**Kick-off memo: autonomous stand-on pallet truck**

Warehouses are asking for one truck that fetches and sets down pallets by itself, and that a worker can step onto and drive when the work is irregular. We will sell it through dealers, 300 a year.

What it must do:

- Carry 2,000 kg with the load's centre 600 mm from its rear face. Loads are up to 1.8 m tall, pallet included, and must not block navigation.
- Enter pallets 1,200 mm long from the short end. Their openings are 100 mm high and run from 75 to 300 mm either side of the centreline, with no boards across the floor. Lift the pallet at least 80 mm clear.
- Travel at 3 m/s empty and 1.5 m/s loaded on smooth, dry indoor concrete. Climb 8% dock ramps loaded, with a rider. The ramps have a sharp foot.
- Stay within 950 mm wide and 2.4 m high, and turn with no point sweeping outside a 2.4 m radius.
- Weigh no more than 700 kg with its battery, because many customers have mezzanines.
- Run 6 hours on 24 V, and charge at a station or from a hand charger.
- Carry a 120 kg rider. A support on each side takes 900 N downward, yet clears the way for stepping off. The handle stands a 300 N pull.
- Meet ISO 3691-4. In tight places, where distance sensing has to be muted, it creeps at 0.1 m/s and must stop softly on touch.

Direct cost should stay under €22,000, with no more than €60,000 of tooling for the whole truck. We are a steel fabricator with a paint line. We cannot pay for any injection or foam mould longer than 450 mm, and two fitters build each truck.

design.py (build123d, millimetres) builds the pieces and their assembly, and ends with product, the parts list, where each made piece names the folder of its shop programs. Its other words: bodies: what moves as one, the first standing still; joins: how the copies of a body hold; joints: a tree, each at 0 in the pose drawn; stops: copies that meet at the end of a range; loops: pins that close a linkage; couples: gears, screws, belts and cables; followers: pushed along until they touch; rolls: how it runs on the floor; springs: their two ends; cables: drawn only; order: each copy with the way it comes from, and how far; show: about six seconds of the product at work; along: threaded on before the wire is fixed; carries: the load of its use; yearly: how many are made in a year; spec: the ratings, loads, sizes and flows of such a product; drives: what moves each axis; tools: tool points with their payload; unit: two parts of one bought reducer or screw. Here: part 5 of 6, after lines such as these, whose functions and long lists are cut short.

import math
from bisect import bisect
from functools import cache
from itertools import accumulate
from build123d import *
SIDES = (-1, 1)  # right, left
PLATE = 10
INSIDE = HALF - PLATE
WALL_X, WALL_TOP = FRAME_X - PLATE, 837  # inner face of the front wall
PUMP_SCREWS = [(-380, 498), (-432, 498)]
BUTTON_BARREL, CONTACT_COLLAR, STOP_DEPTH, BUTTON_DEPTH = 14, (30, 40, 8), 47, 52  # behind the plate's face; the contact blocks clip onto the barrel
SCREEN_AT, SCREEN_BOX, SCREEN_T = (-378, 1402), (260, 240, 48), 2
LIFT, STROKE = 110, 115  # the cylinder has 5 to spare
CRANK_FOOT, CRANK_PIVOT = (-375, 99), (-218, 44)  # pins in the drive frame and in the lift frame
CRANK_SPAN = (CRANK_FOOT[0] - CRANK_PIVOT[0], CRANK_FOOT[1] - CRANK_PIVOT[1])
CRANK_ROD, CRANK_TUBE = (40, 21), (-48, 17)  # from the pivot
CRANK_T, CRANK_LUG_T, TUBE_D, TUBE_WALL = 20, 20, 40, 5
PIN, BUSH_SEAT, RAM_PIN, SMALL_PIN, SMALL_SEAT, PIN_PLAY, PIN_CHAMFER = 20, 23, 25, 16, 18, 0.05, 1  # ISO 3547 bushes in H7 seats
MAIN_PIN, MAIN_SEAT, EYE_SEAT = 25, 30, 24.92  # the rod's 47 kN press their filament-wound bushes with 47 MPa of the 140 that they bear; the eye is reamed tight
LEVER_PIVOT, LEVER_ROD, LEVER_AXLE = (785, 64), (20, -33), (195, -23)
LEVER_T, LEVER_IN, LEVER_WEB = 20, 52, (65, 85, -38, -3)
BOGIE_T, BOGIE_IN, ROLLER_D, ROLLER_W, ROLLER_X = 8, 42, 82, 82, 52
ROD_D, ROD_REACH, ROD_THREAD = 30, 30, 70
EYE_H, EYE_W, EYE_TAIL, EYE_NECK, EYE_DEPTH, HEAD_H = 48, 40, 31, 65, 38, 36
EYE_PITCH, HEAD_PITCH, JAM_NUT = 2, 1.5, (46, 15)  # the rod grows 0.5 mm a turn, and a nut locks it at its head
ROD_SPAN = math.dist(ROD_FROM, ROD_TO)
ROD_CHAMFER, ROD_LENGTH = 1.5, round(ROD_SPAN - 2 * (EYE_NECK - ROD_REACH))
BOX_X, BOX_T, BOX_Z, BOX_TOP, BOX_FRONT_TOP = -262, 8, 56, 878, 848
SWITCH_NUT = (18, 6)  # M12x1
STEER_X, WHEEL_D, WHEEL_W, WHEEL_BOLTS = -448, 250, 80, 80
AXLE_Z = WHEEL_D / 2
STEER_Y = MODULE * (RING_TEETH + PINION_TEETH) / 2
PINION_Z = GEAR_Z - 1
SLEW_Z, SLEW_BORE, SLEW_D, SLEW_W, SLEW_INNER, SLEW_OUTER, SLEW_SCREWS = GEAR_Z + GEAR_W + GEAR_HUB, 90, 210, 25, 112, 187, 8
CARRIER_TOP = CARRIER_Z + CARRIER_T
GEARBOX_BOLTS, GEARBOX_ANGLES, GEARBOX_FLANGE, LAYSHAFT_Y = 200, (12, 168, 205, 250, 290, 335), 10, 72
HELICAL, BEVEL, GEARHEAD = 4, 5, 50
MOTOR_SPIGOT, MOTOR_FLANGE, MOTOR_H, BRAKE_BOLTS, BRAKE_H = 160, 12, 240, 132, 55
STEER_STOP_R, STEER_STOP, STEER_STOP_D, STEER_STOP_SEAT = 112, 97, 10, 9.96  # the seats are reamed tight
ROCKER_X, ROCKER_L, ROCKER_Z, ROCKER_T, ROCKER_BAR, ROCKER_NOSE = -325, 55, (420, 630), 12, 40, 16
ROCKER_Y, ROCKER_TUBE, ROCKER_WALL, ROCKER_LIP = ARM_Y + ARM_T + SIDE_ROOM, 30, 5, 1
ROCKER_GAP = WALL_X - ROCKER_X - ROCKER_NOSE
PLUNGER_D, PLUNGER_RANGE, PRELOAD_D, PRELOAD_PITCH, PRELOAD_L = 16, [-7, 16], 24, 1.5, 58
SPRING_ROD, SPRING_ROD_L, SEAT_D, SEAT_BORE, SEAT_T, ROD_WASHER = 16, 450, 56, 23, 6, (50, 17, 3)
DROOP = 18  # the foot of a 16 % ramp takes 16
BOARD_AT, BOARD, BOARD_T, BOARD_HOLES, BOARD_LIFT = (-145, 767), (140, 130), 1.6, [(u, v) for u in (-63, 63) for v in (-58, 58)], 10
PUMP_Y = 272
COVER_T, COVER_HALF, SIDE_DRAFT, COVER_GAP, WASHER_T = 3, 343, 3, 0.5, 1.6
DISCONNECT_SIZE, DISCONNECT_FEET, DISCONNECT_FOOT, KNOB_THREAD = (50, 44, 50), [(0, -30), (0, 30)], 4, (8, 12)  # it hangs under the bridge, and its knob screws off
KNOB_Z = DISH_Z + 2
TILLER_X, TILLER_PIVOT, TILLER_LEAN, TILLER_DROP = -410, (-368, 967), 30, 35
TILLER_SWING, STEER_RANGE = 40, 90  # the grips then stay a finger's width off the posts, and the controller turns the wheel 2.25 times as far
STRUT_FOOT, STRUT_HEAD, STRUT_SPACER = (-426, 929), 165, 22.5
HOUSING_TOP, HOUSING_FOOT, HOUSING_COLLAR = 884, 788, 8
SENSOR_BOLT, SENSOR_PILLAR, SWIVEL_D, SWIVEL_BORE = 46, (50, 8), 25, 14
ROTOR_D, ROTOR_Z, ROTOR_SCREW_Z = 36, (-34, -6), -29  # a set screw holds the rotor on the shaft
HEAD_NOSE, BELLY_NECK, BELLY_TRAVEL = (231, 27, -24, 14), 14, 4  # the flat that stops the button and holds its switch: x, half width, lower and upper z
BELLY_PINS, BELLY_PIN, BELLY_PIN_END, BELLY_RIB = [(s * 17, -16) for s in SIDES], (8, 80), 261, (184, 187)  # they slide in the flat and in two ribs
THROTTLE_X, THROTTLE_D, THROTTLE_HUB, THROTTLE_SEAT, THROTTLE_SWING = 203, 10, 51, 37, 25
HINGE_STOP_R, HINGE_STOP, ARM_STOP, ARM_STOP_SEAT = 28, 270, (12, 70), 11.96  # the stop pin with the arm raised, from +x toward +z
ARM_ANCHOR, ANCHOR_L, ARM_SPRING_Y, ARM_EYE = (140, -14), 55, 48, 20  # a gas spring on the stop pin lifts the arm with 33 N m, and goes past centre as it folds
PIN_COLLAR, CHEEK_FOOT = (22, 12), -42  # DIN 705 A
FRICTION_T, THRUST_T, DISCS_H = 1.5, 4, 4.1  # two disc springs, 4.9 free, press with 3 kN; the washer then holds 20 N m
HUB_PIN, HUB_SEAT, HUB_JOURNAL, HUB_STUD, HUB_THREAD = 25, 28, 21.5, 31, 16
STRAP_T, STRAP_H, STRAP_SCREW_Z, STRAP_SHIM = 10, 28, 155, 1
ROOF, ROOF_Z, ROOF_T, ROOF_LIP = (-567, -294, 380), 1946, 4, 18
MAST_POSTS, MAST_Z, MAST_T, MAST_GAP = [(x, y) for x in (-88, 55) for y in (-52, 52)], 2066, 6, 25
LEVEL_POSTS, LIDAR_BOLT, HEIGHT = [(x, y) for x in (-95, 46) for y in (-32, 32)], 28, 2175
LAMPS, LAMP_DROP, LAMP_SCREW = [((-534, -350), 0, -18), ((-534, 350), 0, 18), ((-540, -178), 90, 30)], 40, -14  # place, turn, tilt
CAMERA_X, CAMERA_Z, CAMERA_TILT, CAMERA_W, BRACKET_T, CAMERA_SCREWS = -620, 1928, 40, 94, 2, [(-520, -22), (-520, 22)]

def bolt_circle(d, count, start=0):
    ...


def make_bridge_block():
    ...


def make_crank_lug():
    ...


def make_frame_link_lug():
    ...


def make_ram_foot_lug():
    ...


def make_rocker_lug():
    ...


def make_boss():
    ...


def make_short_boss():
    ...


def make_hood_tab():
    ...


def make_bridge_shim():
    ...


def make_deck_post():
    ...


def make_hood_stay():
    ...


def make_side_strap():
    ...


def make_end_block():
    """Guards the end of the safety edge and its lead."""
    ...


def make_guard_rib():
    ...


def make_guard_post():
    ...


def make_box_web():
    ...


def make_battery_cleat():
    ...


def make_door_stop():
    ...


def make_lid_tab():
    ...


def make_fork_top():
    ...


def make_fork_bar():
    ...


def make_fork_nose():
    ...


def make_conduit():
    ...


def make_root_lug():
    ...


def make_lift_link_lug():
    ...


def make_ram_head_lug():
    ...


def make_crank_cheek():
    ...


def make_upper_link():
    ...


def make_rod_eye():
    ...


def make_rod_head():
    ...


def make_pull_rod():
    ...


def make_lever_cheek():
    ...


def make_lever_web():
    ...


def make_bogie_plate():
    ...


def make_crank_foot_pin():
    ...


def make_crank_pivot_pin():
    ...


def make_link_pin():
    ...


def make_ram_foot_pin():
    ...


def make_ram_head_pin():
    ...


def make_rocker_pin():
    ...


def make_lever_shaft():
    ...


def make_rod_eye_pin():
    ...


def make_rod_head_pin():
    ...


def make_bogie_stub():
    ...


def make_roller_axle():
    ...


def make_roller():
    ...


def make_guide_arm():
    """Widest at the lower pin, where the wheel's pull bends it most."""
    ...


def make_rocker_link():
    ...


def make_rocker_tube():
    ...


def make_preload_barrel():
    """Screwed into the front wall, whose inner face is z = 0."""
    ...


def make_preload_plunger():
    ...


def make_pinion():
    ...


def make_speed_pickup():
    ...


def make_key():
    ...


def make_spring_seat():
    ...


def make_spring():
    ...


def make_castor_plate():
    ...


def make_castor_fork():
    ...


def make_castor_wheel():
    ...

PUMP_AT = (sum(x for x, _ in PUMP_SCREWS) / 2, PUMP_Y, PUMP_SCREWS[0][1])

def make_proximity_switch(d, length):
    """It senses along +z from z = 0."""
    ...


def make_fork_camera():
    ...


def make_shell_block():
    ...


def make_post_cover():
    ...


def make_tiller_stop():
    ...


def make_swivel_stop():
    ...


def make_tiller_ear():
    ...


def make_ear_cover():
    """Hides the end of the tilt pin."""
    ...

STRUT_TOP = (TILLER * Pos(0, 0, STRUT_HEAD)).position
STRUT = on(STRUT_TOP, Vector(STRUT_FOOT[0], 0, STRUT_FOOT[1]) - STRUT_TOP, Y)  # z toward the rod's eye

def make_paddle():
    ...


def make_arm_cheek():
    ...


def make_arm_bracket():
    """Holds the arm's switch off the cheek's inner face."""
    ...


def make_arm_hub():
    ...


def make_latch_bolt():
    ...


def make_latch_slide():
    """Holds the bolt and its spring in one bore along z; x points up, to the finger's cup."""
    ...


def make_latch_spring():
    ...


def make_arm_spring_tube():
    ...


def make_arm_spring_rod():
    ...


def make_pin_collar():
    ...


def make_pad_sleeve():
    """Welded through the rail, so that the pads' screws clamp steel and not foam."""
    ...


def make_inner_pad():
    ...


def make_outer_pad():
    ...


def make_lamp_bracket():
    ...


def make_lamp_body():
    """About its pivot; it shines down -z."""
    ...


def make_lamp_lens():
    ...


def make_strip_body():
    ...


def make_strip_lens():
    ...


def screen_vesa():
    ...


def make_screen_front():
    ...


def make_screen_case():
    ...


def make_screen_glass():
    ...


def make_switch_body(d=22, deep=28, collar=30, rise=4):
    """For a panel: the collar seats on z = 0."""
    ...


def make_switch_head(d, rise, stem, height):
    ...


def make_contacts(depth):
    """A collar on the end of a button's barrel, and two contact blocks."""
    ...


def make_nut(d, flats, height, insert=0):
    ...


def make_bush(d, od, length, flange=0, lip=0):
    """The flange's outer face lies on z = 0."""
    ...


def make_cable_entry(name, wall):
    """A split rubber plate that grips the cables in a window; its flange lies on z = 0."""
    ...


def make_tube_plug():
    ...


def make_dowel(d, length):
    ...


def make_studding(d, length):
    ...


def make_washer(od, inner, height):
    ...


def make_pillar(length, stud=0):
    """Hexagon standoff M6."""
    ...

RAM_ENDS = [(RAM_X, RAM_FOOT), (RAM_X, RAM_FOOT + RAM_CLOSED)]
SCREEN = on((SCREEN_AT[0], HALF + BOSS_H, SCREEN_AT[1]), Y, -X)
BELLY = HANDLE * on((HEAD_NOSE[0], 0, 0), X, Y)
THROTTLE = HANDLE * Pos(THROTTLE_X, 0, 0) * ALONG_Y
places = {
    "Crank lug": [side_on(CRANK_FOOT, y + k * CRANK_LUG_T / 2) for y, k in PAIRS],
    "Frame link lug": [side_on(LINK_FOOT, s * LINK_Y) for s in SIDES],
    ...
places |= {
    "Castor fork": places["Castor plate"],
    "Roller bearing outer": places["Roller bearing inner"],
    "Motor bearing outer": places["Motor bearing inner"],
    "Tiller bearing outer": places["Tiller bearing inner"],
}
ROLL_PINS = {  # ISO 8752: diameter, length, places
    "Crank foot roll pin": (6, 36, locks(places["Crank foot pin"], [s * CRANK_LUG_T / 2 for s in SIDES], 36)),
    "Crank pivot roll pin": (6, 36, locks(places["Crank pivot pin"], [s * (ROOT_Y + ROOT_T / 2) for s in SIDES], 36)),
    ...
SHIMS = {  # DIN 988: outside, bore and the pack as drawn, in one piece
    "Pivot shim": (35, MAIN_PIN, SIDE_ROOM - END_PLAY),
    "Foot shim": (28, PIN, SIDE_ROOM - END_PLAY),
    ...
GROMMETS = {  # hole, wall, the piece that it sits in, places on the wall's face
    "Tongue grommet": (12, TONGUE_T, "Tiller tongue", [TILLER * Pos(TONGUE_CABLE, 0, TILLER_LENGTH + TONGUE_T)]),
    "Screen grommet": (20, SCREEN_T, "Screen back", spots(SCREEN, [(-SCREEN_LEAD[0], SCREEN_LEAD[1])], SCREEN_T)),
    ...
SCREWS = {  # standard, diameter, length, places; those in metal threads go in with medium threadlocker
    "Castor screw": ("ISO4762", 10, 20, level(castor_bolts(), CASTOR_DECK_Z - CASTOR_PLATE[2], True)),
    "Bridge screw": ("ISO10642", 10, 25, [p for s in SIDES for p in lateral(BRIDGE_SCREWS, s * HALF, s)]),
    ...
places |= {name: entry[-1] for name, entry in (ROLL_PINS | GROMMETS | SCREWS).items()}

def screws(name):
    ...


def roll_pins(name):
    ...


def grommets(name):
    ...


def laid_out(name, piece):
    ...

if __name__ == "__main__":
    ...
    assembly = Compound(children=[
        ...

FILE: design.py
        SCREEN * make_screen_front(),  # Screen front-1
        SCREEN * make_screen_case(),  # Screen case-1
        SCREEN * make_screen_glass(),  # Screen glass-1
        *laid_out("Crank lug", make_crank_lug()),  # Crank lug
        *laid_out("Frame link lug", make_frame_link_lug()),  # Frame link lug
        *laid_out("Ram foot lug", make_ram_foot_lug()),  # Ram foot lug
        *laid_out("Rocker lug", make_rocker_lug()),  # Rocker lug
        *laid_out("Post boss", make_boss()),  # Post boss
        *laid_out("Short boss", make_short_boss()),  # Short boss
        *laid_out("Panel boss", make_boss()),  # Panel boss
        *laid_out("Roof boss", make_boss()),  # Roof boss
        *laid_out("Screen boss", make_boss()),  # Screen boss
        *laid_out("Hood tab", make_hood_tab()),  # Hood tab
        *laid_out("Deck post", make_deck_post()),  # Deck post
        *laid_out("Deck boss", make_boss()),  # Deck boss
        *laid_out("Bridge block", make_bridge_block()),  # Bridge block
        *laid_out("Bridge shim", make_bridge_shim()),  # Bridge shim
        *laid_out("Hood stay", make_hood_stay()),  # Hood stay
        *laid_out("Arm cheek", make_arm_cheek()),  # Arm cheek
        *laid_out("Side strap", make_side_strap()),  # Side strap
        *laid_out("End block", make_end_block()),  # End block
        *laid_out("Strap shim", make_washer(13, 7, STRAP_SHIM)),  # Strap shim
        *laid_out("Guard post", make_guard_post()),  # Guard post
        *laid_out("Guard rib", make_guard_rib()),  # Guard rib
        *laid_out("Lid tab", make_lid_tab()),  # Lid tab
        *laid_out("Door stop", make_door_stop()),  # Door stop

        *laid_out("Box web", make_box_web()),  # Box web
        *laid_out("Battery cleat", make_battery_cleat()),  # Battery cleat
        *laid_out("Fork top", make_fork_top()),  # Fork top
        *laid_out("Fork bar", make_fork_bar()),  # Fork bar
        *laid_out("Fork nose", make_fork_nose()),  # Fork nose
        *laid_out("Conduit", make_conduit()),  # Conduit
        *laid_out("Camera boss", make_boss()),  # Camera boss
        *laid_out("Fork camera", make_fork_camera()),  # Fork camera
        *laid_out("Root lug", make_root_lug()),  # Root lug
        *laid_out("Lift link lug", make_lift_link_lug()),  # Lift link lug
        *laid_out("Ram head lug", make_ram_head_lug()),  # Ram head lug
        *laid_out("Crank cheek", make_crank_cheek()),  # Crank cheek
        *laid_out("Crank bush", make_bush(MAIN_PIN, MAIN_SEAT, CRANK_T)),  # Crank bush
        *laid_out("Crank foot bush", make_bush(PIN, BUSH_SEAT, CRANK_T)),  # Crank foot bush
        *laid_out("Pivot shim", make_washer(*SHIMS["Pivot shim"])),  # Pivot shim
        *laid_out("Foot shim", make_washer(*SHIMS["Foot shim"])),  # Foot shim
        *laid_out("Eye shim", make_washer(*SHIMS["Eye shim"])),  # Eye shim
        *laid_out("Link shim", make_washer(*SHIMS["Link shim"])),  # Link shim
        *laid_out("Lever shim", make_washer(*SHIMS["Lever shim"])),  # Lever shim
        *laid_out("Bogie shim", make_washer(*SHIMS["Bogie shim"])),  # Bogie shim
        *laid_out("Rocker shim", make_washer(*SHIMS["Rocker shim"])),  # Rocker shim
        *laid_out("Upper link", make_upper_link()),  # Upper link
        *laid_out("Link bush", make_bush(PIN, BUSH_SEAT, 20)),  # Link bush
        *laid_out("Rod eye", make_rod_eye()),  # Rod eye
        *laid_out("Rod head", make_rod_head()),  # Rod head
        *laid_out("Pull rod", make_pull_rod()),  # Pull rod
        *laid_out("Jam nut", make_nut(ROD_D, *JAM_NUT)),  # Jam nut
        *laid_out("Lever cheek", make_lever_cheek()),  # Lever cheek
        *laid_out("Lever web", make_lever_web()),  # Lever web
        *laid_out("Lever bush", make_bush(MAIN_PIN, MAIN_SEAT, LEVER_T)),  # Lever bush
        *laid_out("Bogie bush", make_bush(PIN, BUSH_SEAT, BOGIE_T)),  # Bogie bush
        *laid_out("Bogie plate", make_bogie_plate()),  # Bogie plate
        *laid_out("Crank foot pin", make_crank_foot_pin()),  # Crank foot pin
        *laid_out("Crank pivot pin", make_crank_pivot_pin()),  # Crank pivot pin
        *laid_out("Link pin", make_link_pin()),  # Link pin
        *laid_out("Ram foot pin", make_ram_foot_pin()),  # Ram foot pin
        *laid_out("Ram head pin", make_ram_head_pin()),  # Ram head pin
        *laid_out("Lever shaft", make_lever_shaft()),  # Lever shaft
        *laid_out("Rod eye pin", make_rod_eye_pin()),  # Rod eye pin
        *laid_out("Rod head pin", make_rod_head_pin()),  # Rod head pin
        *laid_out("Bogie stub", make_bogie_stub()),  # Bogie stub
        *laid_out("Roller axle", make_roller_axle()),  # Roller axle
        *laid_out("Roller", make_roller()),  # Roller
        *laid_out("Roller bearing inner", make_washer(28.6, 20, 14)),  # Roller bearing inner
        *laid_out("Roller shim", make_washer(28, 20, 1)),  # Roller shim
        *laid_out("Guide arm", make_guide_arm()),  # Guide arm
        *laid_out("Rocker link", make_rocker_link()),  # Rocker link
        *laid_out("Rocker tube", make_rocker_tube()),  # Rocker tube
        *laid_out("Rocker bush", make_bush(SMALL_PIN, SMALL_SEAT, ROCKER_T, 24, ROCKER_LIP)),  # Rocker bush
        *laid_out("Rocker pin", make_rocker_pin()),  # Rocker pin
        *laid_out("Preload barrel", make_preload_barrel()),  # Preload barrel
        *laid_out("Preload plunger", make_preload_plunger()),  # Preload plunger
        *laid_out("Pinion", make_pinion()),  # Pinion
        *laid_out("Pinion key", make_key()),  # Pinion key
        *laid_out("Pinion washer", make_washer(30, 6.4, 2)),  # Pinion washer
        *laid_out("Steering stop", make_dowel(STEER_STOP_D, 40)),  # Steering stop
        *laid_out("Motor bearing inner", make_washer(37.9, 30, 16)),  # Motor bearing inner
        *laid_out("Speed pickup", make_speed_pickup()),  # Speed pickup
        *laid_out("Output bearing", make_washer(75, 45, 20)),  # Output bearing
        *laid_out("Layshaft bearing", make_washer(52, 25, 15)),  # Layshaft bearing
        *laid_out("Spring", make_spring()),  # Spring
        *laid_out("Spring seat", make_spring_seat()),  # Spring seat
        *laid_out("Spring rod", make_studding(SPRING_ROD, SPRING_ROD_L)),  # Spring rod
        *laid_out("Rod nut", make_nut(16, 24, 14.8)),  # Rod nut
        *laid_out("Rod washer", make_washer(*ROD_WASHER)),  # Rod washer
        *laid_out("Collar nut", make_nut(16, 24, 14.8, 4.8)),  # Collar nut
        *laid_out("Spring nut", make_nut(16, 24, 14.8, 4.8)),  # Spring nut
        *laid_out("Castor plate", make_castor_plate()),  # Castor plate
        *laid_out("Castor wheel", make_castor_wheel()),  # Castor wheel
        *laid_out("Board spacer", make_washer(8, 4.3, BOARD_LIFT)),  # Board spacer
        *laid_out("Limit switch", make_proximity_switch(12, 50)),  # Limit switch
        *laid_out("Limit switch nut", make_nut(12, *SWITCH_NUT)),  # Limit switch nut
        *laid_out("Post cover", make_post_cover()),  # Post cover
        *laid_out("Shell block", make_shell_block()),  # Shell block
        *laid_out("Tiller ear", make_tiller_ear()),  # Tiller ear
        *laid_out("Ear cover", make_ear_cover()),  # Ear cover
        *laid_out("Sensor pillar", make_pillar(*SENSOR_PILLAR)),  # Sensor pillar
        *laid_out("Tiller stop", make_tiller_stop()),  # Tiller stop
        *laid_out("Swivel stop", make_swivel_stop()),  # Swivel stop
        *laid_out("Tiller bearing inner", make_washer(32, 25, 12)),  # Tiller bearing inner
        *laid_out("Tiller bush", make_bush(SMALL_PIN, SMALL_SEAT, 12, 24, 1)),  # Tiller bush
        *laid_out("Strut spacer", make_washer(14, 8.2, STRUT_SPACER)),  # Strut spacer
        *laid_out("Paddle", make_paddle()),  # Paddle
        *laid_out("Lift button", make_switch_body(16, 24, 22, 3)),  # Lift button
        *laid_out("Lift button nut", make_washer(21, 16, 4)),  # Lift button nut
        *laid_out("Horn button", make_switch_body(16, 24, 22, 3)),  # Horn button
        *laid_out("Horn button nut", make_washer(21, 16, 4)),  # Horn button nut
        *laid_out("Belly pin", make_dowel(*BELLY_PIN)),  # Belly pin
        *laid_out("Belly clip", make_washer(15, BELLY_PIN[0], 1.3)),  # Belly clip
        *laid_out("Arm hub", make_arm_hub()),  # Arm hub
        *laid_out("Arm bush", make_bush(HUB_PIN, HUB_SEAT, 21.5, 35, 1.5)),  # Arm bush
        *laid_out("Arm stop", make_dowel(*ARM_STOP)),  # Arm stop
        *laid_out("Arm anchor", make_dowel(ARM_STOP[0], ANCHOR_L)),  # Arm anchor
        *laid_out("Latch slide", make_latch_slide()),  # Latch slide
        *laid_out("Latch bolt", make_latch_bolt()),  # Latch bolt
        *laid_out("Latch spring", make_latch_spring()),  # Latch spring
        *laid_out("Arm spring tube", make_arm_spring_tube()),  # Arm spring tube
        *laid_out("Arm spring rod", make_arm_spring_rod()),  # Arm spring rod
        *laid_out("Pin collar", make_pin_collar()),  # Pin collar
        *laid_out("Arm bracket", make_arm_bracket()),  # Arm bracket
        *laid_out("Arm switch", make_proximity_switch(12, 30)),  # Arm switch
        *laid_out("Arm switch nut", make_nut(12, *SWITCH_NUT)),  # Arm switch nut
        *laid_out("Friction washer", make_washer(41, 25.2, FRICTION_T)),  # Friction washer
        *laid_out("Thrust washer", make_washer(35, 16.5, THRUST_T)),  # Thrust washer
        *laid_out("Disc spring", make_washer(31.5, 16.3, DISCS_H)),  # Disc spring
        *laid_out("Pad sleeve", make_pad_sleeve()),  # Pad sleeve
        *laid_out("Pad washer", make_washer(18, 6.4, WASHER_T)),  # Pad washer
        *laid_out("Arm nut", make_nut(16, 24, 14.8, 4.8)),  # Arm nut
        *laid_out("Inner pad", make_inner_pad()),  # Inner pad
        *laid_out("Outer pad", make_outer_pad()),  # Outer pad
        *laid_out("Mast pillar", make_pillar(MAST_Z - ROOF_Z)),  # Mast pillar
        *laid_out("Level pillar", make_pillar(MAST_GAP, MAST_T)),  # Level pillar
        *laid_out("Lamp bracket", make_lamp_bracket()),  # Lamp bracket
        *laid_out("Lamp body", make_lamp_body()),  # Lamp body
        *laid_out("Lamp lens", make_lamp_lens()),  # Lamp lens
        *laid_out("Strip body", make_strip_body()),  # Strip body
        *laid_out("Strip lens", make_strip_lens()),  # Strip lens
        *laid_out("Stop body", make_switch_body(22, BUTTON_BARREL, 30, 11)),  # Stop body
        *laid_out("Stop head", make_switch_head(40, 11, 8, 16)),  # Stop head
        *laid_out("Stop nut", make_washer(29, 22, 6)),  # Stop nut
        *laid_out("Stop contacts", make_contacts(STOP_DEPTH)),  # Stop contacts
        *laid_out("Button", make_switch_body(22, BUTTON_BARREL, 30, 12)),  # Button
        *laid_out("Button cap", make_switch_head(24, 12, 0.5, 2.5)),  # Button cap
        *laid_out("Button nut", make_washer(29, 22, 6)),  # Button nut
        *laid_out("Button contacts", make_contacts(BUTTON_DEPTH)),  # Button contacts
        *laid_out("Key switch", make_switch_body(22, 26, 30, 6)),  # Key switch
        *laid_out("Key switch nut", make_washer(29, 22, 6)),  # Key switch nut
        *laid_out("Castor fork", make_castor_fork()),  # Castor fork
        *laid_out("Roller bearing outer", make_washer(47, 28.7, 14)),  # Roller bearing outer
        *laid_out("Motor bearing outer", make_washer(62, 38.1, 16)),  # Motor bearing outer
        *laid_out("Tiller bearing outer", make_washer(47, 32.1, 12)),  # Tiller bearing outer
        *roll_pins("Crank foot roll pin"),  # Crank foot roll pin
        *roll_pins("Crank pivot roll pin"),  # Crank pivot roll pin
        *roll_pins("Ram roll pin"),  # Ram roll pin
        *roll_pins("Lever roll pin"),  # Lever roll pin
        *roll_pins("Stub roll pin"),  # Stub roll pin
        *roll_pins("Link roll pin"),  # Link roll pin
        *roll_pins("Head roll pin"),  # Head roll pin
        *roll_pins("Bogie roll pin"),  # Bogie roll pin
        *roll_pins("Rocker roll pin"),  # Rocker roll pin
        *roll_pins("Latch roll pin"),  # Latch roll pin
        *screws("Castor screw"),  # Castor screw
        *screws("Bridge screw"),  # Bridge screw
        *screws("Bridge bolt"),  # Bridge bolt
        *screws("Pump screw"),  # Pump screw
        *screws("Hatch screw"),  # Hatch screw
        *screws("End block screw"),  # End block screw
        *screws("Contact screw"),  # Contact screw
        *screws("Tray screw"),  # Tray screw
        *screws("Strap screw"),  # Strap screw
        *screws("Guard top screw"),  # Guard top screw
        *screws("Scanner screw"),  # Scanner screw
        *screws("Battery screw"),  # Battery screw
        *screws("Lid screw"),  # Lid screw
        *screws("Door screw"),  # Door screw
        *screws("Socket screw"),  # Socket screw
        *screws("Fork camera screw"),  # Fork camera screw
        *screws("Slew outer screw"),  # Slew outer screw
        *screws("Slew inner screw"),  # Slew inner screw
        *screws("Gearbox screw"),  # Gearbox screw
        *screws("Wheel screw"),  # Wheel screw
        *screws("Motor screw"),  # Motor screw
        *screws("Brake screw"),  # Brake screw
        *screws("Head screw"),  # Head screw
        *screws("Pinion screw"),  # Pinion screw
        *screws("Panel screw"),  # Panel screw
        *screws("Unit screw"),  # Unit screw
        *screws("Wall unit screw"),  # Wall unit screw
        *screws("Charger screw"),  # Charger screw
        *screws("Board screw"),  # Board screw
        *laid_out("Hood side washer", make_washer(16, 8.4, WASHER_T)),  # Hood side washer
        *laid_out("Hood top washer", make_washer(12, 6.4, WASHER_T)),  # Hood top washer
        *laid_out("Deck washer", make_washer(12, 6.4, WASHER_T)),  # Deck washer
        *laid_out("Post cover washer", make_washer(12, 6.4, WASHER_T)),  # Post cover washer
        *grommets("Tongue grommet"),  # Tongue grommet
        *grommets("Screen grommet"),  # Screen grommet
        *grommets("Post grommet"),  # Post grommet
        *grommets("Mast grommet"),  # Mast grommet
        *grommets("Lead grommet"),  # Lead grommet
        *grommets("Roof grommet"),  # Roof grommet
        *grommets("Deck grommet"),  # Deck grommet
        *grommets("Skirt grommet"),  # Skirt grommet
        *grommets("Hose grommet"),  # Hose grommet
        *grommets("Wall grommet"),  # Wall grommet
        *laid_out("Lift entry", make_cable_entry("lift", BOX_T)),  # Lift entry
        *laid_out("Drive entry", make_cable_entry("drive", PLATE)),  # Drive entry
        *laid_out("Tube plug", make_tube_plug()),  # Tube plug
        *screws("Hood side screw"),  # Hood side screw
        *screws("Hood top screw"),  # Hood top screw
        *screws("Deck screw"),  # Deck screw
        *screws("Post cover screw"),  # Post cover screw
        *screws("Housing screw"),  # Housing screw
        *screws("Disconnect screw"),  # Disconnect screw
        *screws("Rotor screw"),  # Rotor screw
        *screws("Sensor screw"),  # Sensor screw
        *screws("Ear screw"),  # Ear screw
        *screws("Tilt switch screw"),  # Tilt switch screw
        *screws("Collar screw"),  # Collar screw
        *screws("Tongue screw"),  # Tongue screw
        *screws("Grip screw"),  # Grip screw
        *screws("Pad screw"),  # Pad screw
        *screws("Cowl screw"),  # Cowl screw
        *screws("Roof screw"),  # Roof screw
        *screws("Shell screw"),  # Shell screw
        *screws("Pillar screw"),  # Pillar screw
        *screws("Mast screw"),  # Mast screw
        *screws("Level screw"),  # Level screw
        *screws("Lidar screw"),  # Lidar screw
        *screws("Lamp screw"),  # Lamp screw
        *screws("Roof unit screw"),  # Roof unit screw
        *screws("Bracket screw"),  # Bracket screw
        *screws("Camera screw"),  # Camera screw
        *screws("Strip screw"),  # Strip screw
        *screws("Screen foot screw"),  # Screen foot screw
        *screws("VESA screw"),  # VESA screw
        *screws("Screen cover screw"),  # Screen cover screw
    ])


# ---------------------------------------------------------------- the product

PAINT, BLACK, RED, YELLOW = "#3a3b3d paint", "#1c1c1d plastic", "#d8141c plastic", "#c9a23c plastic"
PITCH = {3: 0.5, 4: 0.7, 5: 0.8, 6: 1, 8: 1.25, 10: 1.5, 12: 1.75, 16: 2, 20: 2.5}


def made(material, finish, names, folder=None):
    return {name: {"folder": folder or name.lower().replace(" ", "_"), "material": material, "finish": finish} for name in names.split(", ")}


def bought(what, material, finish, grams, **more):
    return {"bought": what, "material": material, "finish": finish, "grams": grams, **more}


def standard(what, names, **more):
    return {name: {"bought": what, **more} for name in names.split(", ")}


def thread(d, a, b, male=False, pitch=None):
    return {"male": male, "d": d, "pitch": pitch or PITCH[d], "from": list(a), "to": list(b)}


def tapped(d, points, z0, z1):
    return [thread(d, (x, y, z0), (x, y, z1)) for x, y in points]


def barrel_thread(d, deep):
    return [thread(d, (0, 0, 0), (0, 0, -deep), True, 1)]


def ring_nut(d, height):
    return bought(f"panel nut M{d}x1", "PA6", BLACK, 3, threads=[thread(d, (0, 0, 0), (0, 0, height), pitch=1)])


def lined_bush(size, grams):
    return bought(f"PTFE-lined steel bush {size}", "steel", "bronze", grams)


def wound_bush(d, od, length):
    return bought(f"filament-wound bush {d} x {od} x {length}, PTFE fibre lining, maintenance-free, 140 MPa moving", "phenolic laminate", BLACK, round((od**2 - d**2) * length / 650))


GEARBOX = "upright helical-bevel wheel gearbox 20:1, 400 N m, 800 N m peak"
TRACTION = "AC induction traction motor 2.5 kW 16 V 150 A, 8 N m at 3000 rpm, 20 N m peak, 4600 rpm at most, with thermistor and two speed pickups"
STEERING = f"steering gear motor 24 V 400 W, planetary {GEARHEAD}:1, 52 N m, with Hall sensors"
ENCODER = "two-channel absolute multiturn steering encoder 24 V, CANopen and SSI, with bearing block"
SLEW = "sealed four-point slewing bearing 90 x 210 x 25"
BRAKE = "spring-applied brake 24 V 40 W, 32 N m"
CYLINDER = f"single-acting hydraulic cylinder 50/30 x {STROKE}, 160 bar, with wiper, seals and hose-burst valve"
CASTOR = "heavy swivel castor, top plate 135 x 110, polyurethane 125 x 50, 500 kg"
GAS_SPRING = "gas spring with eyes 8/18, stroke 50, length 190, 150 N"
ARM_SPRING = "gas spring with eyes 10/22, stroke 35, length 143, 1200 N"
PRELOAD = "screw-in single-acting plunger cylinder 16 x 23, M24x1.5, 350 bar, with side port and throttle"
BELLY_SWITCH = "plunger switch 24 V 1 A, stroke 7"
LAMP = "LED line lamp 24 V 9 W, red, on its bracket"
STRIP = "LED status lamp 24 V 4 W, 346 long"
SCREEN_UNIT = "touch screen 10 inch 24 V 12 W"
STOP = "emergency stop button 22 mm, two NC contacts, 24 V 3 A"
BUTTON = "lit push button 22 mm, 24 V 3 A"
DISCONNECT = "battery disconnect switch 250 A, with flange and screw-on knob"
THROTTLE_UNIT = "Hall throttle sensor 5 V with centring spring and end stops"
SENSOR = "hollow-shaft angle sensor 5 V, two tracks"

pieces = {
    **made("structural steel S355", PAINT, "Right side plate, Left side plate, Front wall, Castor deck, Crank lug, Frame link lug, Ram foot lug, Rocker lug, Right box side, Left box side, Fork face, "
           "Box wall, Box floor, Fork top, Fork bar, Fork nose, Root lug, Lift link lug, Ram head lug, Crank cheek, Torque tube, Upper link, Lever cheek, Lever web, Bogie plate, Drive plate, Guide arm, "
           "Rocker link, Rocker tube, Arm cheek, Bridge, Box web, Bumper flange, End block, Battery lid, Battery door, Roof, Camera bracket"),
    **made("mild steel S235", PAINT, "Skirt, Crossbar, Hood tab, Deck post, Hood stay, Tray rim, Tray floor, Tray front, Rear strap, Side strap, Guard rim, Guard plate, "
           "Guard rib, Guard post, Lid tab, Door bar, Door stop, Battery cleat, Conduit, Mast plate, Level plate, Bridge block, Switch bracket, Lift flag, Edge rail, Short boss, Socket shelf, Arm bracket"),
    **made("mild steel S235", PAINT, "Post boss, Panel boss, Roof boss, Camera boss, Screen boss, Deck boss", "boss"),
    **made("steel DC01", PAINT, "Hatch, Screen back, Screen front"),
    **made("steel DC01", "#1c1c1d paint", "Ear cover"),
    **made("stainless steel 304", "stainless steel", "Bridge shim"),
    **made("structural steel S355", "#1c1c1d paint", "Tiller ear, Tiller stop, Swivel stop, Tiller base, Tiller shaft, Tiller arm, Tiller cam, Tiller sleeve, Tiller tongue, Arm hub, Right rail, Left rail, Pad sleeve"),
    **made("structural steel S355", "zinc steel", "Rod eye, Rod head, Spring seat"),
    **made("alloy steel 42CrMo4", "blackened steel", "Pull rod, Ring gear, Pinion"),  # all 42CrMo4 is bought quenched and tempered to 1000 MPa
    **made("alloy steel 42CrMo4", "nickel", "Crank foot pin, Crank pivot pin, Link pin, Ram foot pin, Ram head pin, Lever shaft, Rod eye pin, Rod head pin, Bogie stub, Roller axle, Rocker pin, Tiller pin"),
    **made("stainless steel 304", "stainless steel", "Throttle shaft"),
    **made("spring steel", "blackened steel", "Spring, Belly spring"),
    **made("aluminium 6061-T6", "black anodised aluminium", "Tiller housing"),
    **made("aluminium 5052-H32", "aluminium", "Panel"),
    **made("ABS", RED, "Hood"),
    **made("ABS", BLACK, "Deck"),
    **made("ABS", "#3a3b3d plastic", "Head shell, Post cover, Shell block"),
    **made("PA6-GF30", BLACK, "Lower shell, Upper shell"),
    **made("ABS", "#2a2a2c plastic", "Arm cowl"),
    **made("ABS", RED, "Belly button, Paddle"),
    **made("foam", BLACK, "Inner pad, Outer pad"),  # integral-skin polyurethane
    **made("FR4", "green", "Interface board"),
    **made("alloy steel 42CrMo4", "nickel", "Latch bolt"),
    **made("aluminium 6061-T6", "black anodised aluminium", "Latch slide"),
    **made("spring steel", "blackened steel", "Latch spring"),
    **made("mild steel S235", PAINT, "Latch stop"),
    "Gearbox case": bought(GEARBOX, "cast iron", "#2b2b2b paint", 14000),
    "Gearbox input": bought(GEARBOX, "steel", "steel", 500),
    "Gearbox layshaft": bought(GEARBOX, "steel", "steel", 2000),
    "Gearbox output": bought(GEARBOX, "steel", "steel", 3300, threads=tapped(12, bolt_circle(WHEEL_BOLTS, 5), -4, 10)),
    "Output bearing": bought(GEARBOX, "steel", "steel", 340),
    "Layshaft bearing": bought(GEARBOX, "steel", "steel", 150),
    "Drive wheel": bought("drive wheel 250 x 80, polyurethane on iron, 1200 kg", "cast iron", YELLOW, 9000),
    "Motor housing": bought(TRACTION, "aluminium", "aluminium", 5000, threads=tapped(6, bolt_circle(BRAKE_BOLTS, 3), MOTOR_H, MOTOR_H - 16)),
    "Motor stator": bought(TRACTION, "steel", "copper", 12000),
    "Motor rotor": bought(TRACTION, "steel", "steel", 7500),
    "Motor bearing inner": bought(TRACTION, "steel", "steel", 70),
    "Motor bearing outer": bought(TRACTION, "steel", "steel", 130),
    "Speed pickup": bought(TRACTION, "steel", BLACK, 40),
    "Brake body": bought(BRAKE, "steel", "zinc steel", 4100),
    "Brake disc": bought(BRAKE, "steel", "blackened steel", 400),
    "Steering motor": bought(STEERING, "aluminium", "#1c1c1d paint", 4800),
    "Steering shaft": bought(STEERING, "steel", "steel", 300, threads=tapped(6, [(0, 0)], PINION_Z - CARRIER_TOP, PINION_Z - CARRIER_TOP + 20)),
    "Steering encoder": bought(ENCODER, "aluminium", "aluminium", 700),
    "Encoder shaft": bought(ENCODER, "steel", "steel", 300, threads=tapped(6, [(0, 0)], PINION_Z - CARRIER_TOP, PINION_Z - CARRIER_TOP + 20)),
    "Slew outer ring": bought(SLEW, "steel", "steel", 3000),
    "Slew inner ring": bought(SLEW, "steel", "steel", 2200, threads=tapped(8, bolt_circle(SLEW_INNER, SLEW_SCREWS), 0, SLEW_W)),
    "Pinion key": bought("parallel key DIN 6885 6 x 6 x 20", "steel C45", "steel", 6),
    "Pinion washer": bought("large washer 6.4 x 30 x 2", "steel", "zinc steel", 10),
    "Castor plate": bought(CASTOR, "steel", "zinc steel", 1100),
    "Castor fork": bought(CASTOR, "steel", "#2b2b2b paint", 1600),
    "Castor wheel": bought(CASTOR, "cast iron", YELLOW, 1900),
    "Roller": bought("load roller 82 x 82, polyurethane on steel, 800 kg", "steel", YELLOW, 1200),
    "Roller shim": bought("shim ring DIN 988 20 x 28 x 1", "steel", "steel", 2),
    "Cylinder barrel": bought(CYLINDER, "steel", "#1c1c1d paint", 3600),
    "Cylinder ram": bought(CYLINDER, "steel", "chrome", 2200),
    "Preload barrel": bought(PRELOAD, "steel", "blackened steel", 140, threads=[thread(PRELOAD_D, (0, 0, -PLATE), (0, 0, 0), True, PRELOAD_PITCH)]),
    "Preload plunger": bought(PRELOAD, "steel", "chrome", 70),
    "Power pack": bought("hydraulic power pack 24 V 2.2 kW, 5.7 l/min, relief 160 bar, with tank, contactor, check and lowering valves, pressure sensor, and a leak-free seated reducing valve of 70 bar with a return check on a second outlet",
                         "aluminium", "#1c1c1d paint", 17200, threads=[thread(10, (x - PUMP_AT[0], INSIDE - PUMP_Y, 0), (x - PUMP_AT[0], INSIDE - PUMP_Y - 22, 0)) for x, _ in PUMP_SCREWS]),
    "Battery": bought("lithium iron phosphate battery 24 V 150 Ah with protection, thermistor, CAN, socket, fused charging port and pull handle", "steel", "#1c1c1d paint", 50000),
    "Traction controller": bought("AC motor controller 24 V 350 A, CANopen", "aluminium", BLACK, 1800),
    "Steering controller": bought("steering controller 24 V 50 A, CANopen", "aluminium", BLACK, 600),
    "Contactor": bought("main contactor 24 V 250 A, coil 10 W", "PA6", BLACK, 480),
    "Main fuse": bought("fuse 250 A in its holder", "PA6", BLACK, 150),
    "Branch fuses": bought("fuse block 24 V with fuses of 160 A and 40 A", "PA6", BLACK, 260),
    "Charge contactor": bought("charging contactor 24 V 150 A, coil 8 W, with a fuse of 125 A", "PA6", BLACK, 320),
    "Safety controller": bought("two-channel safety controller 24 V 6 W, CANopen, with inputs for speed and steering angle", "PA6", "#e0c020 plastic", 450),
    "Board spacer": bought("spacer 8 x 4.3 x 10", "PA6", "white plastic", 1),
    **{name: bought(f"inductive proximity switch M12x1 x {length}, 24 V, range {reach}, normally {rest}", "brass", "nickel", grams, threads=barrel_thread(12, length - 2))
       for name, length, reach, rest, grams in (("Limit switch", 50, 8, "closed", 30), ("Arm switch", 30, 4, "open", 20))},
    "Tilt switch": bought("flat inductive proximity switch 40 x 12 x 8, 24 V, range 4, normally open", "PA6", BLACK, 12),
    "Pallet sensor": bought("photoelectric sensor M18x1 x 50, 24 V, range 100", "brass", "nickel", 50, threads=barrel_thread(18, 48)),
    "Pallet sensor nut": bought("thin nut M18x1", "brass", "nickel", 8, threads=[thread(18, (0, 0, 0), (0, 0, 4), pitch=1)]),
    "Charge contact": bought("charging contact block 24 V 100 A, with pilot contact", "PA6", BLACK, 120),
    "Charge socket": bought("two-pole charging connector 24 V 50 A, keyed, touch-safe", "PC", BLACK, 45),
    "Mat": bought("switch mat 24 V, rubber", "rubber", "black rubber", 1900),
    "Safety edge": bought("safety contact edge 24 V, rubber", "rubber", "black rubber", 1500),
    "Low scanner": bought("safety laser scanner 24 V 5 W, 180 degrees", "aluminium", "#1c1c1d paint", 900),
    "Fork camera": bought("fork tip camera with ultrasonic sensor 24 V 3 W", "aluminium", "#1c1c1d paint", 180),
    "Navigation scanner": bought("navigation laser scanner 24 V 8 W", "aluminium", RED, 600, threads=tapped(5, bolt_circle(2 * LIDAR_BOLT, 4), 0, 12)),
    "Depth camera": bought("3D camera 5 V 3 W", "aluminium", "#1c1c1d paint", 130,
                           threads=[thread(4, (u, s * CAMERA_W / 2, 0), (u, s * (CAMERA_W / 2 - 10), 0)) for u in (-16, 2) for s in SIDES]),
    "Computer": bought("fanless navigation computer 24 V 25 W", "aluminium", "#3a3b3d paint", 1100),
    "Converter": bought("isolated DC converter 24 V to 24 V 150 W, with soft start and remote on", "aluminium", "#3a3b3d paint", 300),
    "Radio": bought("Wi-Fi and 5G client 24 V 5 W", "aluminium", "#3a3b3d paint", 200),
    "Speaker": bought("voice warning speaker 24 V 5 W", "ABS", BLACK, 150),
    "Lamp bracket": bought(LAMP, "steel", "#1c1c1d paint", 60, threads=tapped(6, [(LAMP_SCREW, 0)], 0, -10)),
    "Lamp body": bought(LAMP, "aluminium", "#1c1c1d paint", 380),
    "Lamp lens": bought(LAMP, "PC", "#f01414 plastic", 30),
    "Strip body": bought(STRIP, "aluminium", "#1c1c1d paint", 220),
    "Strip lens": bought(STRIP, "PC", "#28f014 plastic", 60),
    "Screen case": bought(SCREEN_UNIT, "aluminium", "#1c1c1d paint", 1200, threads=tapped(4, screen_vesa(), SCREEN_T, 14)),
    "Screen glass": bought(SCREEN_UNIT, "glass", "#0c0c10 plastic", 80),
    "Stop body": bought(STOP, "PA6", BLACK, 14, threads=barrel_thread(22, BUTTON_BARREL - 1)),
    "Stop contacts": bought(STOP, "PA6", "grey plastic", 28),
    "Stop head": bought(STOP, "PA6", RED, 15),
    "Button": bought(BUTTON, "steel", "chrome", 25, threads=barrel_thread(22, BUTTON_BARREL - 1)),
    "Button contacts": bought(BUTTON, "PA6", "grey plastic", 30),
    "Button cap": bought(BUTTON, "PC", BLACK, 3),
    "Key switch": bought("key switch 22 mm, 24 V 3 A", "steel", "#1c1c1d paint", 50, threads=barrel_thread(22, 25)),
    **{name: bought("push button 16 mm, 24 V 1 A", "PA6", BLACK, 10, threads=barrel_thread(16, 23)) for name in ("Lift button", "Horn button")},
    "Horn": bought("piezo horn 24 V 0.5 W, 100 dB", "ABS", BLACK, 12),
    "Disconnect body": bought(DISCONNECT, "PA6", BLACK, 380, threads=[thread(KNOB_THREAD[0], (0, 0, KNOB_Z - WALL_TOP), (0, 0, KNOB_Z - WALL_TOP + KNOB_THREAD[1]), True)]),
    "Disconnect knob": bought(DISCONNECT, "PA6", RED, 45, threads=tapped(KNOB_THREAD[0], [(0, 0)], 0, KNOB_THREAD[1] + 3)),
    "Stop nut": ring_nut(22, 6), "Button nut": ring_nut(22, 6), "Key switch nut": ring_nut(22, 6), "Lift button nut": ring_nut(16, 4), "Horn button nut": ring_nut(16, 4),
    "Belly switch": bought(BELLY_SWITCH, "PA6", BLACK, 10),
    "Belly plunger": bought(BELLY_SWITCH, "steel", "steel", 3),
    "Belly clip": bought("push-on retaining washer for a shaft of 8", "spring steel", "blackened steel", 0.4),
    "Throttle sensor": bought(THROTTLE_UNIT, "PA6", BLACK, 8),
    "Throttle rotor": bought(THROTTLE_UNIT, "PA6", BLACK, 2),
    "Angle sensor": bought(SENSOR, "PA6", BLACK, 60),
    "Angle sensor rotor": bought(SENSOR, "aluminium", "aluminium", 40, threads=[thread(4, (-ROTOR_D / 2, 0, ROTOR_SCREW_Z), (-SWIVEL_D / 2, 0, ROTOR_SCREW_Z))]),
    "Gas spring tube": bought(GAS_SPRING, "steel", "#1c1c1d paint", 110),
    "Gas spring rod": bought(GAS_SPRING, "steel", "blackened steel", 60),
    "Arm spring tube": bought(ARM_SPRING, "steel", "#1c1c1d paint", 150),
    "Arm spring rod": bought(ARM_SPRING, "steel", "blackened steel", 90),
    "Pin collar": bought("shaft collar DIN 705 A 12", "steel", "zinc steel", 23, threads=[thread(6, (PIN_COLLAR[0] / 2, 0, PIN_COLLAR[1] / 2), (ARM_STOP[0] / 2, 0, PIN_COLLAR[1] / 2))]),
    "Rod washer": bought("large washer ISO 7093 M16, 50 x 3", "steel", "zinc steel", 41),
    "Strap shim": bought("shim ring DIN 988 7 x 13 x 1", "steel", "steel", 0.7),
    "Strut spacer": bought("spacer 14 x 8.2 x 22.5", "PA6", BLACK, 2),
    "Friction washer": bought("friction washer 41 x 25.2 x 1.5, clutch lining", "phenolic laminate", "#5a4632 plastic", 2),
    "Thrust washer": bought("hardened washer 35 x 16.5 x 4", "steel", "blackened steel", 23),
    "Disc spring": bought("stack of two disc springs DIN 2093 A, 31.5 x 16.3 x 1.75, 3870 N", "spring steel", "blackened steel", 16),
    "Pad washer": bought("large washer ISO 7093 M6, 18 x 1.6", "steel", "blackened steel", 2.8),
    "Crank bush": wound_bush(MAIN_PIN, MAIN_SEAT, CRANK_T), "Lever bush": wound_bush(MAIN_PIN, MAIN_SEAT, LEVER_T),
    "Crank foot bush": wound_bush(PIN, BUSH_SEAT, CRANK_T), "Bogie bush": wound_bush(PIN, BUSH_SEAT, BOGIE_T),
    **{name: bought(f"pack of shim rings DIN 988 {d} x {od}, {t:g} thick", "steel", "steel", round((od**2 - d**2) * t / 162, 1)) for name, (od, d, t) in SHIMS.items()},
    "Arm bush": lined_bush("25 x 28 x 21.5, flanged", 24),
    "Link bush": lined_bush("20 x 23 x 20", 15), "Rocker bush": lined_bush("16 x 18 x 12, flanged", 6), "Tiller bush": lined_bush("16 x 18 x 12, flanged", 6),
    "Shaft clip": bought("shaft circlip DIN 471 25 x 1.2, groove 23.9 x 1.3", "spring steel", "blackened steel", 1.9, flexible=True),
    **{name: bought(f"slotted spring pin ISO 8752 {d} x {length}, heavy duty", "spring steel", "blackened steel", round(d * d * length / 260, 1)) for name, (d, length, _) in ROLL_PINS.items()},
    "Mast pillar": bought("hexagon standoff M6 x 120", "steel", "blackened steel", 75, threads=tapped(6, [(0, 0)], 0, 14) + tapped(6, [(0, 0)], MAST_Z - ROOF_Z, MAST_Z - ROOF_Z - 14)),
    **{name: bought(f"hexagon standoff M6 x {length} with stud", "steel", "blackened steel", 0.6 * length, threads=[thread(6, (0, 0, 0), (0, 0, -stud), True)] + tapped(6, [(0, 0)], length, length - 14))
       for name, length, stud in (("Level pillar", MAST_GAP, MAST_T), ("Sensor pillar", *SENSOR_PILLAR))},
    **standard("BEARING 6204", "Roller bearing inner, Roller bearing outer"),
    **standard("BEARING 6005", "Tiller bearing inner, Tiller bearing outer"),
    **{name: bought(f"cable grommet for a hole of {hole}, panel {wall}", "rubber", "black rubber", math.ceil(hole * wall / 200)) for name, (hole, wall, *_) in GROMMETS.items()},
    "Lift entry": bought("split cable entry plate 120 x 60 with strain relief", "rubber", "black rubber", 90),
    "Drive entry": bought("split cable entry plate 120 x 100 with strain relief", "rubber", "black rubber", 175),
    "Tube plug": bought("tube plug for a bore of 30", "LDPE", BLACK, 3),
    **standard("ISO7089 M8", "Hood side washer", finish="blackened steel"), **standard("ISO7089 M6", "Hood top washer, Deck washer, Post cover washer", finish="blackened steel"),
    "Jam nut": bought(f"thin nut ISO 8675 M{ROD_D}x{HEAD_PITCH}", "steel", "zinc steel", 130, threads=[thread(ROD_D, (0, 0, 0), (0, 0, JAM_NUT[1]), pitch=HEAD_PITCH)]),
    **standard("ISO4035 M12x1", "Limit switch nut, Arm switch nut"),
    **standard("ISO4032 M16", "Rod nut"),

    **standard("ISO7040 M16", "Collar nut, Spring nut, Arm nut"),
    **standard(f"ROD M16x{SPRING_ROD_L}", "Spring rod"),
    **{name: bought(f"hardened dowel pin {d} m6 x {length}, steel, ISO 8734", "hardened steel, 60 HRC", "ground steel", grams)
       for name, d, length, grams in (("Steering stop", STEER_STOP_D, 40, 24.7), ("Arm stop", *ARM_STOP, 62), ("Arm anchor", ARM_STOP[0], ANCHOR_L, 49))},
    **standard("ISO2338 8x60", "Strut head pin"), **standard("ISO2338 8x80", "Strut foot pin, Belly pin"),
    **{name: {"bought": f"{kind} {'M' * (kind != 'TAPPING')}{d}x{length}", "finish": "blackened steel"} for name, (kind, d, length, _) in SCREWS.items()},
}
pieces["Pull rod"]["threads"] = [thread(ROD_D, (0, 0, 0), (0, 0, ROD_THREAD), True, EYE_PITCH), thread(ROD_D, (0, 0, ROD_LENGTH), (0, 0, ROD_LENGTH - ROD_THREAD), True, HEAD_PITCH)]
for name, pitch in (("Rod eye", EYE_PITCH), ("Rod head", HEAD_PITCH)):
    pieces[name]["threads"] = [thread(ROD_D, (EYE_NECK, 0, 0), (EYE_NECK - ROD_REACH - 4, 0, 0), pitch=pitch)]


def every(names):
    return [f"{name}-{k + 1}" for name in names.split(", ") for k in range(len(places.get(name, [0])))]


def share(names, k, of=2):
    """The k-th of so many equal runs of each piece's copies: of two, 0 is right and 1 is left."""
    return [copy for name in names.split(", ") for run in [every(name)] for copy in run[k * len(run) // of:(k + 1) * len(run) // of]]


def alternate(names, k, run=1):
    """Of copies that lie right and left in turn, in runs of so many, those on side k."""
    return [copy for name in names.split(", ") for i, copy in enumerate(every(name)) if i // run % 2 == k]


HANDS = list(enumerate(("right", "left")))
ROLLER_NAMES = list(enumerate(f"{hand} {end} roller" for _, hand in HANDS for end in ("rear", "front")))

bodies = {
    "drive frame": [],
    "lower rocker": share("Rocker link, Rocker tube, Rocker bush", 0),
    "upper rocker": share("Rocker link, Rocker tube, Rocker bush", 1),
    "drive plate": every("Drive plate, Guide arm, Slew outer ring, Slew outer screw, Motor housing, Motor stator, Motor bearing outer, Speed pickup, Motor screw, Brake body, Brake screw, Steering motor, "
                         "Steering encoder, Head screw") + share("Rocker pin, Rocker roll pin, Rocker shim", 1) + share("Spring seat", 0) + every("Steering stop")[:2],
    "steered unit": every("Ring gear, Slew inner ring, Slew inner screw, Gearbox case, Gearbox screw, Output bearing, Layshaft bearing") + every("Steering stop")[2:],
    "drive wheel": every("Gearbox output, Drive wheel, Wheel screw"),
    "layshaft": every("Gearbox layshaft"),
    "rotor": every("Motor rotor, Gearbox input, Brake disc, Motor bearing inner"),
    "encoder pinion": every("Encoder shaft") + share("Pinion, Pinion key, Pinion washer, Pinion screw", 0),
    "steering pinion": every("Steering shaft") + share("Pinion, Pinion key, Pinion washer, Pinion screw", 1),
    "crank": every("Crank cheek, Torque tube, Tube plug, Crank bush, Crank foot bush"),
    "lift frame": every("Right box side, Left box side, Fork face, Box wall, Box floor, Lid tab, Door bar, Fork top, Fork bar, Fork nose, Conduit, Camera boss, Root lug, Lift link lug, Ram head lug, "
                        "Battery lid, Lid screw, Battery door, Door screw, Battery, Battery screw, Fork camera, Fork camera screw, Crank pivot pin, Crank pivot roll pin, Lever shaft, Lever roll pin, "
                        "Ram head pin, Door stop, Battery cleat, Lift entry, Box web, Lift flag, Pallet sensor, Pallet sensor nut, Pivot shim, Lever shim, "
                        "Socket shelf, Charge socket, Socket screw") + share("Link bush, Link shim, Ram roll pin", 1),
    "barrel": every("Cylinder barrel"),
    "ram": every("Cylinder ram"),
    "tiller fork": every("Tiller shaft, Tiller base, Tiller ear, Tiller stop, Tiller pin, Tiller bearing inner, Shaft clip, Angle sensor rotor, Strut foot pin, Swivel stop, Ear cover, Ear screw, "
                         "Tilt switch, Tilt switch screw, Rotor screw") + share("Strut spacer", 1),
    "tiller": every("Tiller arm, Tiller cam, Tiller sleeve, Tiller tongue, Tongue grommet, Tiller bush, Strut head pin, Lower shell, Tongue screw, Upper shell, Grip screw, Belly switch, Belly spring, "
                    "Throttle sensor, Lift button, Lift button nut, Horn, Horn button, Horn button nut") + share("Strut spacer", 0) + share("Key switch, Key switch nut", 1),
    "throttle": every("Throttle shaft, Throttle rotor, Paddle"),
    "belly button": every("Belly button, Belly pin, Belly clip"),
    "belly plunger": every("Belly plunger"),
    "gas spring tube": every("Gas spring tube"),
    "gas spring rod": every("Gas spring rod"),
}
for k, hand in HANDS:
    bodies |= {
        f"{hand} castor": share("Castor fork", k),
        f"{hand} castor wheel": share("Castor wheel", k),
        f"{hand} link": share("Upper link", k) + alternate("Link pin", k) + alternate("Link roll pin", k, 2),
        f"{hand} rod": share("Pull rod, Rod eye, Rod head, Jam nut, Eye shim, Rod eye pin, Rod head pin, Head roll pin", k),
        f"{hand} lever": share("Lever cheek, Lever web, Lever bush, Bogie stub, Stub roll pin, Bogie shim", k),
        f"{hand} bogie": share("Bogie plate, Bogie bush, Roller axle, Roller bearing inner, Roller shim, Bogie roll pin", k),
        f"{hand} arm": every(f"{hand.title()} rail") + share("Arm hub, Arm stop, Friction washer, Thrust washer, Disc spring, Arm nut, Pad sleeve, Inner pad, Outer pad, Pad washer, Pad screw", k)
                       + alternate("Pin collar", k)[1:] + alternate("Collar screw", k)[1:],
        f"{hand} latch": share("Latch slide, Latch bolt, Latch roll pin", k),
        f"{hand} spring tube": share("Arm spring tube", k),
        f"{hand} spring rod": share("Arm spring rod", k),
        f"{hand} preload": share("Preload plunger", k),
    }
bodies |= {name: share("Roller, Roller bearing outer", k, 4) for k, name in ROLLER_NAMES}


def joined(how, names, to):
    """Each copy to its own partner, in equal runs."""
    a, b = (every(n) if isinstance(n, str) else n for n in (names, to))
    return [[copy, b[k * len(b) // len(a)], how] for k, copy in enumerate(a)]


def seams(name, others):
    return [[a, b, "weld"] for a in every(name) for b in every(others)]


joins = [
    *seams("Front wall, Castor deck, Skirt, Crossbar", "Right side plate, Left side plate"), *seams("Castor deck", "Front wall, Skirt, Crank lug"),
    *seams("Front wall", "Frame link lug, Ram foot lug, Rocker lug, Bridge block, Switch bracket"), *seams("Crossbar", "Roof boss"), *seams("Right side plate", "Panel boss"),
    *(join for name in ("Post boss", "Short boss", "Hood tab") for join in joined("weld", name, "Right side plate, Left side plate")),
    *seams("Bridge", "Deck post, Deck boss, Hood stay, Arm cheek, Latch stop"), *joined("weld", "Arm bracket", "Arm cheek"), *seams("Socket shelf", "Box wall, Fork face"),
    *seams("Tray rim", "Tray floor, Tray front"), *seams("Tray floor", "Tray front"), *seams("Bumper flange", "Rear strap, Side strap, Edge rail"), *seams("Guard plate", "Guard rim, Guard rib, Guard post"),
    *seams("Fork face, Box wall, Box floor", "Right box side, Left box side"), *seams("Box floor", "Fork face, Box wall, Fork bar, Root lug"), *seams("Fork face", "Fork top, Fork bar, Root lug, Door bar, Box web"),
    *seams("Box wall", "Lid tab, Door bar, Lift link lug, Ram head lug, Box web, Lift flag"), *joined("weld", "Fork bar", "Fork top"), *joined("weld", "Fork bar", "Fork nose"), *joined("weld", "Fork nose", "Fork top"),
    *joined("weld", "Conduit", "Fork top"), *joined("weld", "Camera boss", "Fork top"),
    *seams("Torque tube", "Crank cheek"), *joined("weld", "Lever cheek", "Lever web"), *seams("Drive plate", "Guide arm"), *joined("weld", "Rocker link", "Rocker tube"),
    *seams("Tiller base", "Tiller shaft, Tiller ear, Swivel stop"), *joined("weld", "Tiller stop", every("Tiller ear") * 2),
    *joined("weld", "Pad sleeve", "Right rail, Left rail"), *seams("Screen back", "Screen boss"), *joined("weld", "Door stop", "Box wall, Fork face"), *seams("Right box side", "Battery cleat"),
    *seams("Tiller arm", "Tiller sleeve, Tiller tongue, Tiller cam"), *joined("weld", "Arm hub", "Right rail, Left rail"),
    # bushes and spring pins are sold oversize and close up in their holes; they are drawn as fitted
    *(join for bush, cheek in (("Crank", "Crank"), ("Crank foot", "Crank"), ("Lever", "Lever")) for join in joined("press", f"{bush} bush", f"{cheek} cheek")), *joined("press", "Bogie bush", "Bogie plate"),
    *joined("press", "Rocker bush", "Rocker link"), *joined("press", "Link bush", "Frame link lug, Lift link lug"),
    *joined("press", "Tiller bush", "Tiller sleeve"), *joined("press", "Arm bush", "Arm cheek"), *joined("press", "Latch roll pin", "Latch bolt"),
    *joined("press", "Roller bearing outer", "Roller"), *joined("press", "Tiller bearing outer", "Tiller housing"), *joined("press", "Tiller bearing inner", "Tiller shaft"),
    *(join for name in ("Crank foot", "Crank pivot", "Link", "Rocker") for join in joined("press", f"{name} roll pin", f"{name} pin")), *joined("press", "Ram roll pin", "Ram foot pin, Ram head pin"),
    *joined("press", "Lever roll pin, Head roll pin", "Lever shaft, Rod head pin"), *joined("press", "Rod eye pin", "Rod eye"),
    *joined("press", "Bogie roll pin", "Roller axle"), *joined("press", "Stub roll pin", "Bogie stub"), *joined("press", "Tiller pin", ["Tiller ear-1"]),
    *joined("press", "Steering stop", ["Drive plate-1", "Drive plate-1", "Ring gear-1"]), *joined("press", "Arm stop, Arm anchor", "Arm hub, Arm cheek"),
    *joined("press", "Strut head pin, Strut foot pin", ["Tiller arm-1", "Tiller ear-1"]),  # m6 in H7, pressed in with retaining compound
    *joined("press", "Pinion key", "Encoder shaft, Steering shaft"),
    ["Gearbox input-1", "Motor rotor-1", "press"], ["Brake disc-1", "Motor rotor-1", "press"],  # both sit on splines of the motor's shaft, and the disc floats on its own
    *joined("press", "Paddle", "Throttle shaft"), *joined("glue", "Throttle rotor", "Throttle shaft"),
    ["Throttle sensor-1", "Lower shell-1", "glue"], ["Horn-1", "Lower shell-1", "glue"], *joined("press", "Belly pin", "Belly button"), *joined("press", "Belly clip", "Belly pin"),
    *(join for name, (_, _, wall, _) in GROMMETS.items() for join in joined("press", name, wall)), *joined("press", "Lift entry, Drive entry", "Box wall, Front wall"),  # all these snap in by a lip
    *joined("press", "Tube plug", "Torque tube"),
    *joined("glue", "Lamp lens", "Lamp body"),  # the lamp's maker seals it in
    ["Shaft clip-1", "Tiller shaft-1", "press"],  # it springs into its groove
    ["Mat-1", "Tray floor-1", "rests"], ["Safety edge-1", "Edge rail-1", "glue"], *joined("glue", "Shell block", "Head shell"),
]

UP, DOWN, AHEAD, BACK, LEFT, RIGHT = [0, 0, 1], [0, 0, -1], [1, 0, 0], [-1, 0, 0], [0, 1, 0], [0, -1, 0]


def point(spot, y=0):
    return [spot[0], y, spot[1]]


def hinge(name, on_body, at, axis=LEFT, moves=None, **more):
    return {"name": name, "type": "hinge", "on": on_body, "moves": moves or name, "at": list(at), "axis": list(axis), **more}


def slide(name, on_body, place, way=1, moves=None, **more):
    """Along the place's z."""
    return {"name": name, "type": "slide", "on": on_body, "moves": moves or name, "at": list(place.position), "axis": list(place.z_axis.direction * way), **more}


def loop(a, b, at):
    return {"between": [a, b], "at": list(at), "axis": LEFT}


def lever_angle(lift):
    """How far the wheel levers have swung down at that height of the forks."""
    turn = math.asin((lift - CRANK_SPAN[1]) / math.hypot(*CRANK_SPAN)) + math.atan2(CRANK_SPAN[1], -CRANK_SPAN[0])
    eye = Vector(CRANK_PIVOT) + Vector(CRANK_ROD).rotate(Axis.Z, math.degrees(turn)) - Vector(LEVER_PIVOT)
    arm = math.hypot(*LEVER_ROD)
    corner = math.acos((eye.length**2 + arm**2 - ROD_SPAN**2) / (2 * eye.length * arm))
    return round(math.degrees(math.atan2(LEVER_ROD[1], LEVER_ROD[0]) - math.atan2(eye.Y, eye.X) - corner + math.pi) % 360 - 180, 2)


def forks_at(lift):
    return {"move": {"lift": lift, "right bogie": -lever_angle(lift), "left bogie": -lever_angle(lift)}, "seconds": 0.4, "steady": True}


ROCKER_RANGE = [-math.degrees(math.asin(DROOP / ROCKER_L)), math.degrees(math.asin(ROCKER_GAP / ROCKER_BAR))]
joints = [
    hinge("suspension", "drive frame", (ROCKER_X, 0, ROCKER_Z[0]), moves="lower rocker", range=ROCKER_RANGE),
    hinge("drive plate", "lower rocker", (ROCKER_X - ROCKER_L, 0, ROCKER_Z[0])),
    hinge("upper rocker", "drive frame", (ROCKER_X, 0, ROCKER_Z[1])),
    hinge("steering", "drive plate", (STEER_X, 0, SLEW_Z), UP, "steered unit", range=[-STEER_RANGE, STEER_RANGE]),  # the controller's range; the stop pins meet 2 degrees beyond it
    hinge("traction", "steered unit", (STEER_X, 0, AXLE_Z), moves="drive wheel"),
    hinge("layshaft", "steered unit", (STEER_X, LAYSHAFT_Y, 230), UP),
    hinge("rotor", "drive plate", (STEER_X, 0, CARRIER_TOP), UP),
    hinge("encoder pinion", "drive plate", (STEER_X, -STEER_Y, CARRIER_TOP), UP),
    hinge("steering pinion", "drive plate", (STEER_X, STEER_Y, CARRIER_TOP), UP),
    hinge("crank", "drive frame", point(CRANK_FOOT)),
    hinge("lift frame", "crank", point(CRANK_PIVOT)),
    hinge("barrel", "drive frame", point(RAM_ENDS[0])),
    {"name": "lift", "type": "slide", "on": "barrel", "moves": "ram", "at": point(RAM_ENDS[1]), "axis": UP, "range": [0, STROKE]},
    hinge("tiller swivel", "drive frame", (TILLER_X, 0, HOUSING_TOP), UP, "tiller fork", range=[-TILLER_SWING, TILLER_SWING], holds_by="hand"),
    hinge("tiller tilt", "tiller fork", point(TILLER_PIVOT), RIGHT, "tiller", range=[0, TILLER_DROP]),
    hinge("throttle", "tiller", THROTTLE.position, range=[-THROTTLE_SWING, THROTTLE_SWING], holds_by=["Throttle sensor-1", "Throttle rotor-1"]),
    slide("belly button", "tiller", BELLY, -1, range=[0, BELLY_TRAVEL]),
    slide("belly plunger", "tiller", BELLY, -1, range=[0, BELLY_TRAVEL]),
    hinge("gas spring tube", "tiller", STRUT_TOP),
    slide("gas spring", "gas spring tube", STRUT, moves="gas spring rod"),
]
loops = [loop("upper rocker", "drive plate", (ROCKER_X - ROCKER_L, 0, ROCKER_Z[1])), loop("ram", "lift frame", point(RAM_ENDS[1])), loop("gas spring rod", "tiller fork", point(STRUT_FOOT))]
